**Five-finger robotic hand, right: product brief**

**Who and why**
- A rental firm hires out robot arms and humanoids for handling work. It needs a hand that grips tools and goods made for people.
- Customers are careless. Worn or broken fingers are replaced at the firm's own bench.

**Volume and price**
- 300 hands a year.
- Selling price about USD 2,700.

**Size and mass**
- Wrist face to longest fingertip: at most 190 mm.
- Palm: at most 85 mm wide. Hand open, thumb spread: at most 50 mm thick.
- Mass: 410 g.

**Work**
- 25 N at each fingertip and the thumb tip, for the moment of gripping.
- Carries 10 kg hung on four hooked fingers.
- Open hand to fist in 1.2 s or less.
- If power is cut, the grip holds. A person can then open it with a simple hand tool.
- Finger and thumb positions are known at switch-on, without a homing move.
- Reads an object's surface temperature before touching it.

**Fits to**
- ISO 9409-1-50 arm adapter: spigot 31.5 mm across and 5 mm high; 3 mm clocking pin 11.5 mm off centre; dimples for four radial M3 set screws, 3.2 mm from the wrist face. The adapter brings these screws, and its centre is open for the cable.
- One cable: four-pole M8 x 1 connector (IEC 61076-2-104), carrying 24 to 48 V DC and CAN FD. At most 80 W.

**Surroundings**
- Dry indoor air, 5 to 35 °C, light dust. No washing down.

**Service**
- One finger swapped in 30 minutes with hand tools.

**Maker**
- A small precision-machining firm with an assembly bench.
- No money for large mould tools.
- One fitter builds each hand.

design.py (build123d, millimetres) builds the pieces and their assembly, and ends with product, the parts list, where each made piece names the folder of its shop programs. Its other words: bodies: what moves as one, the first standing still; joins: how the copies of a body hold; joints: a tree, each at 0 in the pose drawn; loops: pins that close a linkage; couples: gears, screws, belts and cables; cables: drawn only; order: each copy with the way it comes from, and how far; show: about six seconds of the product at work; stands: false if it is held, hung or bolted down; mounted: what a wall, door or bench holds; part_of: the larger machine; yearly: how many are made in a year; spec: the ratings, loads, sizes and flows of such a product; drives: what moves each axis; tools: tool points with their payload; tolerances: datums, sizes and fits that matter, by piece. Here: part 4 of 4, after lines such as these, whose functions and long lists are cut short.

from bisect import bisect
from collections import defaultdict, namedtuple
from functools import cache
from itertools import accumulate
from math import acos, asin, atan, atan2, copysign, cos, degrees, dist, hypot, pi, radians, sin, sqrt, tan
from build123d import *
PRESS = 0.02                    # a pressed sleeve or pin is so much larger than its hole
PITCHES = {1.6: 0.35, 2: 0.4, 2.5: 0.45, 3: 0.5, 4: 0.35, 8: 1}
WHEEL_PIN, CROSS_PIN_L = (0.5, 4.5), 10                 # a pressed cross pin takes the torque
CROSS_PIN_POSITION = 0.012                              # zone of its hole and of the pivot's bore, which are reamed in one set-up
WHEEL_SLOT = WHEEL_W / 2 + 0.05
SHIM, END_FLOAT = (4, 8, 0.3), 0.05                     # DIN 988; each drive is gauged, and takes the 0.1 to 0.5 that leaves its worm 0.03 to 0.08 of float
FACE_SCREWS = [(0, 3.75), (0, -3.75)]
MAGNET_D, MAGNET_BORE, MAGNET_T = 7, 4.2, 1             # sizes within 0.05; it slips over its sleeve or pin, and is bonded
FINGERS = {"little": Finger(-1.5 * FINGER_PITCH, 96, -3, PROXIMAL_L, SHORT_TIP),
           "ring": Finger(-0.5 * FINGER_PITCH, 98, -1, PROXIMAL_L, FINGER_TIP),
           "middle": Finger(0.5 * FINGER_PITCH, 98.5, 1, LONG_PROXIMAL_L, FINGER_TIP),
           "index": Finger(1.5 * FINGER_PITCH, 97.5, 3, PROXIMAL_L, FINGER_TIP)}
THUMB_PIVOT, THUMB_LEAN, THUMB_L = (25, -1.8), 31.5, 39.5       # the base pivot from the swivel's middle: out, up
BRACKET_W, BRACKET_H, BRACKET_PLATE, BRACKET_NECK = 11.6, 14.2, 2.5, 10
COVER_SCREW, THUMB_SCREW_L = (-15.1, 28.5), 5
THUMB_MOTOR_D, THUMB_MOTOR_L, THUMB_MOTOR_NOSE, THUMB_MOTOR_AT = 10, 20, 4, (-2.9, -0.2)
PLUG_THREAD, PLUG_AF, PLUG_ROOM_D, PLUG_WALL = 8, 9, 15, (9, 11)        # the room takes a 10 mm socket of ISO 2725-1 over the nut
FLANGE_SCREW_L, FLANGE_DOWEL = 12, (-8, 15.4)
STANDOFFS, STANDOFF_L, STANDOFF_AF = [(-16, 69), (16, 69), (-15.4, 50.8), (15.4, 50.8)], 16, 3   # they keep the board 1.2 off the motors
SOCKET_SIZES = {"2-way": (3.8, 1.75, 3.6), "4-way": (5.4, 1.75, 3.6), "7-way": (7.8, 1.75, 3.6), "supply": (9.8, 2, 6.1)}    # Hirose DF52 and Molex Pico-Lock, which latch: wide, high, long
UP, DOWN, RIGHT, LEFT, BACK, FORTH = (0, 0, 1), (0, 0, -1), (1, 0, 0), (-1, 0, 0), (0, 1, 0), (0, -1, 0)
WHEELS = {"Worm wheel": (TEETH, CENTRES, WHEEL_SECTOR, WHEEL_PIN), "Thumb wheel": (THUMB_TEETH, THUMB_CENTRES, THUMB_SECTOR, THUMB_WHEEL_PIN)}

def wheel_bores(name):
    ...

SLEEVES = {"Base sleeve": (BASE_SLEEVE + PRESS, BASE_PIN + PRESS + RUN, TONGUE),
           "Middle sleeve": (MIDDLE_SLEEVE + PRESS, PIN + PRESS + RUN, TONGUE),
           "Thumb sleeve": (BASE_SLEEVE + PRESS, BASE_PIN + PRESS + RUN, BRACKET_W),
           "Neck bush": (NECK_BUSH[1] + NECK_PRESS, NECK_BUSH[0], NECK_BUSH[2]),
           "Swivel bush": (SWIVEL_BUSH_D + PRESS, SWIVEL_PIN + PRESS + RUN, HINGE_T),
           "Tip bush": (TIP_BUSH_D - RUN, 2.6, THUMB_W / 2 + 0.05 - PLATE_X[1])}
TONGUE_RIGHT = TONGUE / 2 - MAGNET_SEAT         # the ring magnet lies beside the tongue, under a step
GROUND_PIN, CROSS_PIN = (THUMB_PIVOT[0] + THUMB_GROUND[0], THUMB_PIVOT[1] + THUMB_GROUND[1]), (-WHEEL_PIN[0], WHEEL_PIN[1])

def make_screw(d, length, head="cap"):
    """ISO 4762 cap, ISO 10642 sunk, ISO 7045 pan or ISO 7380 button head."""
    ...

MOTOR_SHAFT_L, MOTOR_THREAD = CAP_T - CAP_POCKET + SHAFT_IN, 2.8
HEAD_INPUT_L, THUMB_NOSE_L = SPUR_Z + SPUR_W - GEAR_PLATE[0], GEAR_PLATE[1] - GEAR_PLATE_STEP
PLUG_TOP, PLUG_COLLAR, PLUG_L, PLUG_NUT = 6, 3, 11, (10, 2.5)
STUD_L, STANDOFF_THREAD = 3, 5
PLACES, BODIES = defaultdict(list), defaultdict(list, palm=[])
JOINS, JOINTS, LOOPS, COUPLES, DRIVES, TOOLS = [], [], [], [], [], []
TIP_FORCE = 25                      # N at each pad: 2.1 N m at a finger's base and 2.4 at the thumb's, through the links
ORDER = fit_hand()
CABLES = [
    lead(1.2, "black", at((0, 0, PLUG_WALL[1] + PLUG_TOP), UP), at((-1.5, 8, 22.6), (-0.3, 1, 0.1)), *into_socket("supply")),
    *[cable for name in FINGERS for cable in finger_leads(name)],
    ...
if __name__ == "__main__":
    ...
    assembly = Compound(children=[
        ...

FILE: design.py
        *[place * make_screw(1.6, THUMB_SCREW_L, "sunk") for place in PLACES["Screw M1.6x5 sunk"]],  # Screw M1.6x5 sunk
        *[place * make_screw(1.6, 6) for place in PLACES["Screw M1.6x6"]],  # Screw M1.6x6
        *[place * make_screw(2, 5) for place in PLACES["Screw M2x5"]],  # Screw M2x5
        *[place * make_screw(2, 6) for place in PLACES["Screw M2x6"]],  # Screw M2x6
        *[place * make_screw(2, 8) for place in PLACES["Screw M2x8"]],  # Screw M2x8
        *[place * make_screw(2, 10) for place in PLACES["Screw M2x10"]],  # Screw M2x10
        *[place * make_screw(2.5, 5, "button") for place in PLACES["Screw M2.5x5 button"]],  # Screw M2.5x5 button
        *[place * make_screw(3, FLANGE_SCREW_L, "sunk") for place in PLACES["Screw M3x12 sunk"]],  # Screw M3x12 sunk
    ])


def made(material, finish, *names):
    return {name: {"folder": name.lower().replace(" ", "_"), "material": material, "finish": finish} for name in names}

def unit(name, material, finish, **grams):
    """The parts of one bought unit, each with its mass."""
    return {part.replace("_", " "): {"bought": name, "material": material, "finish": finish, "grams": mass} for part, mass in grams.items()}


def thread(male, d, start, end):
    return {"male": male, "d": d, "pitch": PITCHES[d], "from": start, "to": end}


CONNECTORS = {**{f"{ways}-way": f"Hirose DF52, {ways} ways, 1 A" for ways in (2, 4, 7)}, "supply": "Molex Pico-Lock 1.5, 4 ways, 3.5 A"}
PIECES = {
    **made("aluminium 7075-T6", "#b9babc anodised aluminium", "Knuckle", "Proximal", "Long proximal", "Distal", "Short distal", "Swivel bracket",
           "Thumb housing", "Thumb cover", "Thumb tip", "Bearing cap", "Gear plate"),
    **made("aluminium 6061-T6", "#b9babc anodised aluminium", "Wrist flange", "Roof plug"),
    **made("aluminium 7075-T6", "#2e2f33 anodised aluminium", "Palm frame", "Swivel housing", "Lead clamp"),
    **made("PA12", "#6b6e7c paint", "Palm shell", "Back cover"),
    **made("rubber NBR", "#333437 rubber", "Palm pad", "Tip pad", "Short tip pad", "Thumb pad"),
    **made("stainless steel 304", "stainless steel", "Finger link", "Long finger link"),
    **made("stainless spring steel 301", "stainless steel", "Thumb link"),
    **made("stainless steel 303", "stainless steel", "Thumb shaft", "Transfer gear"),
    **made("alloy steel 42CrMo4", "polished steel", "Worm", "Short worm", "Thumb worm"),
    **made("phosphor bronze", "bronze", *WHEELS, "Idler", "End bush", "Foot bush", *SLEEVES),
    **made("FR4", "green", "Main board", "Angle board"),
    **unit("coreless planetary gear motor 12 x 33 mm, 18 V 0.9 A peak, 64:1, 420 rpm, 0.12 N m (0.26 peak), with Hall pulse output", "steel", "steel", Gearmotor=17, Gearmotor_shaft=0.4),
    **unit("coreless motor 10 x 20 mm, 18 V 0.8 A peak, 33600 rpm, 1.6 mN m (4.1 peak), M4 nose, with a pinion of 10 teeth, module 0.3", "steel", "steel",
           Thumb_motor=7, Thumb_motor_pinion=0.1),
    **unit("planetary gearbox 12 x 16 mm, 30:1, with flatted 2 mm input shaft, 0.15 N m (0.35 peak)", "steel", "steel", Thumb_gearhead=9, Thumb_gearhead_input=0.4, Thumb_gearhead_output=0.3),
    **unit("thrust ball bearing F4-9M, 4 x 9 x 4, static rating 0.9 kN", "bearing steel 100Cr6", "steel", Thrust_bearing_outer=0.4, Thrust_bearing_inner=0.7),
    **unit("shim ring {} x {} x {}, steel, DIN 988".format(*SHIM), "steel strip, cold rolled", "steel", Shim=0.09),
    **unit(f"ring magnet {MAGNET_D} x {MAGNET_BORE} x {MAGNET_T}, magnetised across, neodymium", "neodymium magnet", "nickel", Ring_magnet=0.19),
    **unit("axial fan 15 x 15 x 3, 3.3 V 0.15 W", "PBT-GF30", "black plastic", Fan=1),
    **unit("infrared thermometer module 9 x 11, I2C, 3.3 V", "FR4", "black plastic", Infrared_module=0.4),
    **unit("circular connector M8 x 1, IEC 61076-2-104, 4 pins, panel plug for rear mounting, 60 V, 4 A", "brass", "nickel", Wrist_plug=4),
    **unit("panel nut M8 x 1, 10 across flats, 2.5 high", "brass", "nickel", Plug_nut=0.8),
    **{f"{part} {kind}": {"bought": f"{name} {CONNECTORS[kind]}", "material": "PA6", "finish": "#e8e4d8 plastic", "grams": round(0.015 * SOCKET_SIZES[kind][0], 2)}
       for part, name in (("Socket", "board socket"), ("Plug", "crimp plug")) for kind in CONNECTORS},
    **unit("cable sleeve 1.2 x 0.4, 3 long", "rubber CR", "black rubber", Lead_sleeve=0.01),
    **unit("male-female hexagon standoff M2 x 16 + 3, 3 across flats, aluminium", "aluminium 6061-T6", "aluminium", Standoff=0.3),
    **{f"Pin {d}x{length}": {"bought": f"oversize dowel pin {d + PRESS} x {length}, hardened and ground", "material": "hardened steel, 60 HRC", "finish": "ground steel",
                             "grams": round(0.0062 * d * d * length, 2)} for d, length in ((2, 3), (2, 5), (2, 6), (2, 8), (2, 10), (2, 12), (3, 12), (4, 20))},
    **{f"Screw {size}": {"bought": f"ISO4762 {size}", "finish": "blackened steel"} for size in ("M1.6x4", "M1.6x6", "M2x5", "M2x6", "M2x8", "M2x10")},
    **{f"Screw {size} pan": {"bought": f"ISO7045 {size}", "finish": "blackened steel"} for size in ("M1.6x3", "M1.6x5")},
    "Screw M1.6x5 sunk": {"bought": "countersunk socket screw M1.6 x 5, class 10.9", "material": "steel", "finish": "blackened steel", "grams": 0.1,
                          "threads": [thread(True, 1.6, [0, 0, -1], [0, 0, -THUMB_SCREW_L])]},
    "Screw M2.5x5 button": {"bought": "ISO7380 M2.5x5", "finish": "stainless steel"},
    "Screw M3x12 sunk": {"bought": "ISO10642 M3x12", "finish": "blackened steel"}}
for name in ("Gearmotor", "Thumb gearhead"):
    PIECES[name]["threads"] = [thread(False, 1.6, [*at, 0], [*at, -MOTOR_THREAD]) for at in FACE_SCREWS]
PIECES["Thumb motor"]["threads"] = [thread(True, THUMB_MOTOR_NOSE, [0, 0, 0], [0, 0, THUMB_NOSE_L])]
PIECES["Wrist plug"]["threads"] = [thread(True, PLUG_THREAD, [0, 0, 0], [0, 0, -PLUG_L])]
PIECES["Plug nut"]["threads"] = [thread(False, PLUG_THREAD, [0, 0, 0], [0, 0, -PLUG_NUT[1]])]
PIECES["Standoff"]["threads"] = [thread(True, 2, [0, 0, 0], [0, 0, -STUD_L]), thread(False, 2, [0, 0, STANDOFF_L], [0, 0, STANDOFF_L - STANDOFF_THREAD])]


# A wheel is pressed both on its pivot and on its cross pin, so the two holes lie alike in the wheel and in the piece that holds it.
PINNED_HOLES = {**{name: [bore.at for bore in wheel_bores(name)] for name in WHEELS},
                **{name: [(way * TONGUE_RIGHT, *at) for way in (-1, 1) for at in ((0, 0), WHEEL_PIN)] for name in ("Proximal", "Long proximal")},
                "Swivel bracket": [*[(*at, way * (BRACKET_H / 2 - BRACKET_PLATE)) for way in (-1, 1) for at in ((0, 0), CROSS_PIN)],
                                   *[(x, *at) for x in (-WHEEL_SLOT, BRACKET_W / 2) for at in (THUMB_PIVOT, GROUND_PIN)]]}


def grip(fingers=0, swivel=0, thumb=0, seconds=1, **others):
    return {"move": {**{f"{name} base": others.get(name, fingers) for name in FINGERS}, "thumb swivel": swivel, "thumb base": thumb}, "seconds": seconds}


product = {
    "name": "Five-finger dexterous hand",
    "yearly": 300,
    "pieces": PIECES,
    "bodies": dict(BODIES),
    # Every screw, the plug's nut and the thumb motor's nose are set with threadlocker; meshes, bushes and bearings run in grease, and the meshes are run in.
    # Glue under the palm pad is a tape that peels off to bare the shell's screws
    "joins": JOINS,
    # The controller keeps the ranges. An empty fist ends on the palm just short of 90 degrees.
    "joints": JOINTS,
    "loops": LOOPS,
    "couples": COUPLES,
    "drives": DRIVES,
    "tools": TOOLS,
    # Supply: 24 to 48 V, 3.3 A peak behind a 4 A fuse, and CAN FD come from the host through the wrist plug and the supply lead; the host's stop button cuts this rail.
    # Behind its suppressor, a 100 V switch closes softly and opens above 56 V, so the converter never sees more than its 60 V.
    # 18 V, 5 A: step-down converter on the main board, for six DRV8231A bridges, each limited to 0.9 A (thumb base 0.8 A).
    # A 20 V suppressor on this rail takes what the rotors give back as they stop, so it stays under the 35 V of the bridges.
    # A motor at its limit is all but stalled and takes 60% of the rail's volts, so all six draw 3.2 A for the second of a grip.
    # No bridge's input lies on a pin that the controller pulls up in reset, so all motors coast until it runs.
    # 3.3 V, 0.5 A: second converter, for controller, transceiver, angle boards, motor pulses, infrared module and fan.
    # Each motor: its own bridge, by its lead (red; black in the thumb); each gearmotor also a pulse input. The worms hold, so there are no brakes.
    # Each angle board: a common I2C clock and a data line of its own, each with its pull-up, by its lead (white; black in the thumb), which shares the motor's keyed seven-way plug.
    # Infrared module: I2C by its own lead. Fan: a low-side switch by its own lead. No lead has to be threaded with its plug.
    "cables": CABLES,
    "order": ORDER,
    "tolerances": {name: {"features": [{"at": list(at), "position": CROSS_PIN_POSITION} for at in holes]} for name, holes in PINNED_HOLES.items()},
    "show": [grip(thumb=-40, seconds=0.7), grip(80, 0, -40), grip(0, 85, -25), grip(15, 85, -6, index=45), grip(30, 90, -25), grip()],
    "stands": False,
    "mounted": ["Wrist flange-1"],
    "part_of": "robot arm",
    "spec": {"size": [None, 42, 168], "grams": 410, "volts": 48, "watts": 80,
             "loads": [{"on": tool["on"], "newtons": TIP_FORCE, "way": way, "at": tool["at"]} for tool, way in zip(TOOLS, [BACK] * len(FINGERS) + [RIGHT])]},
}
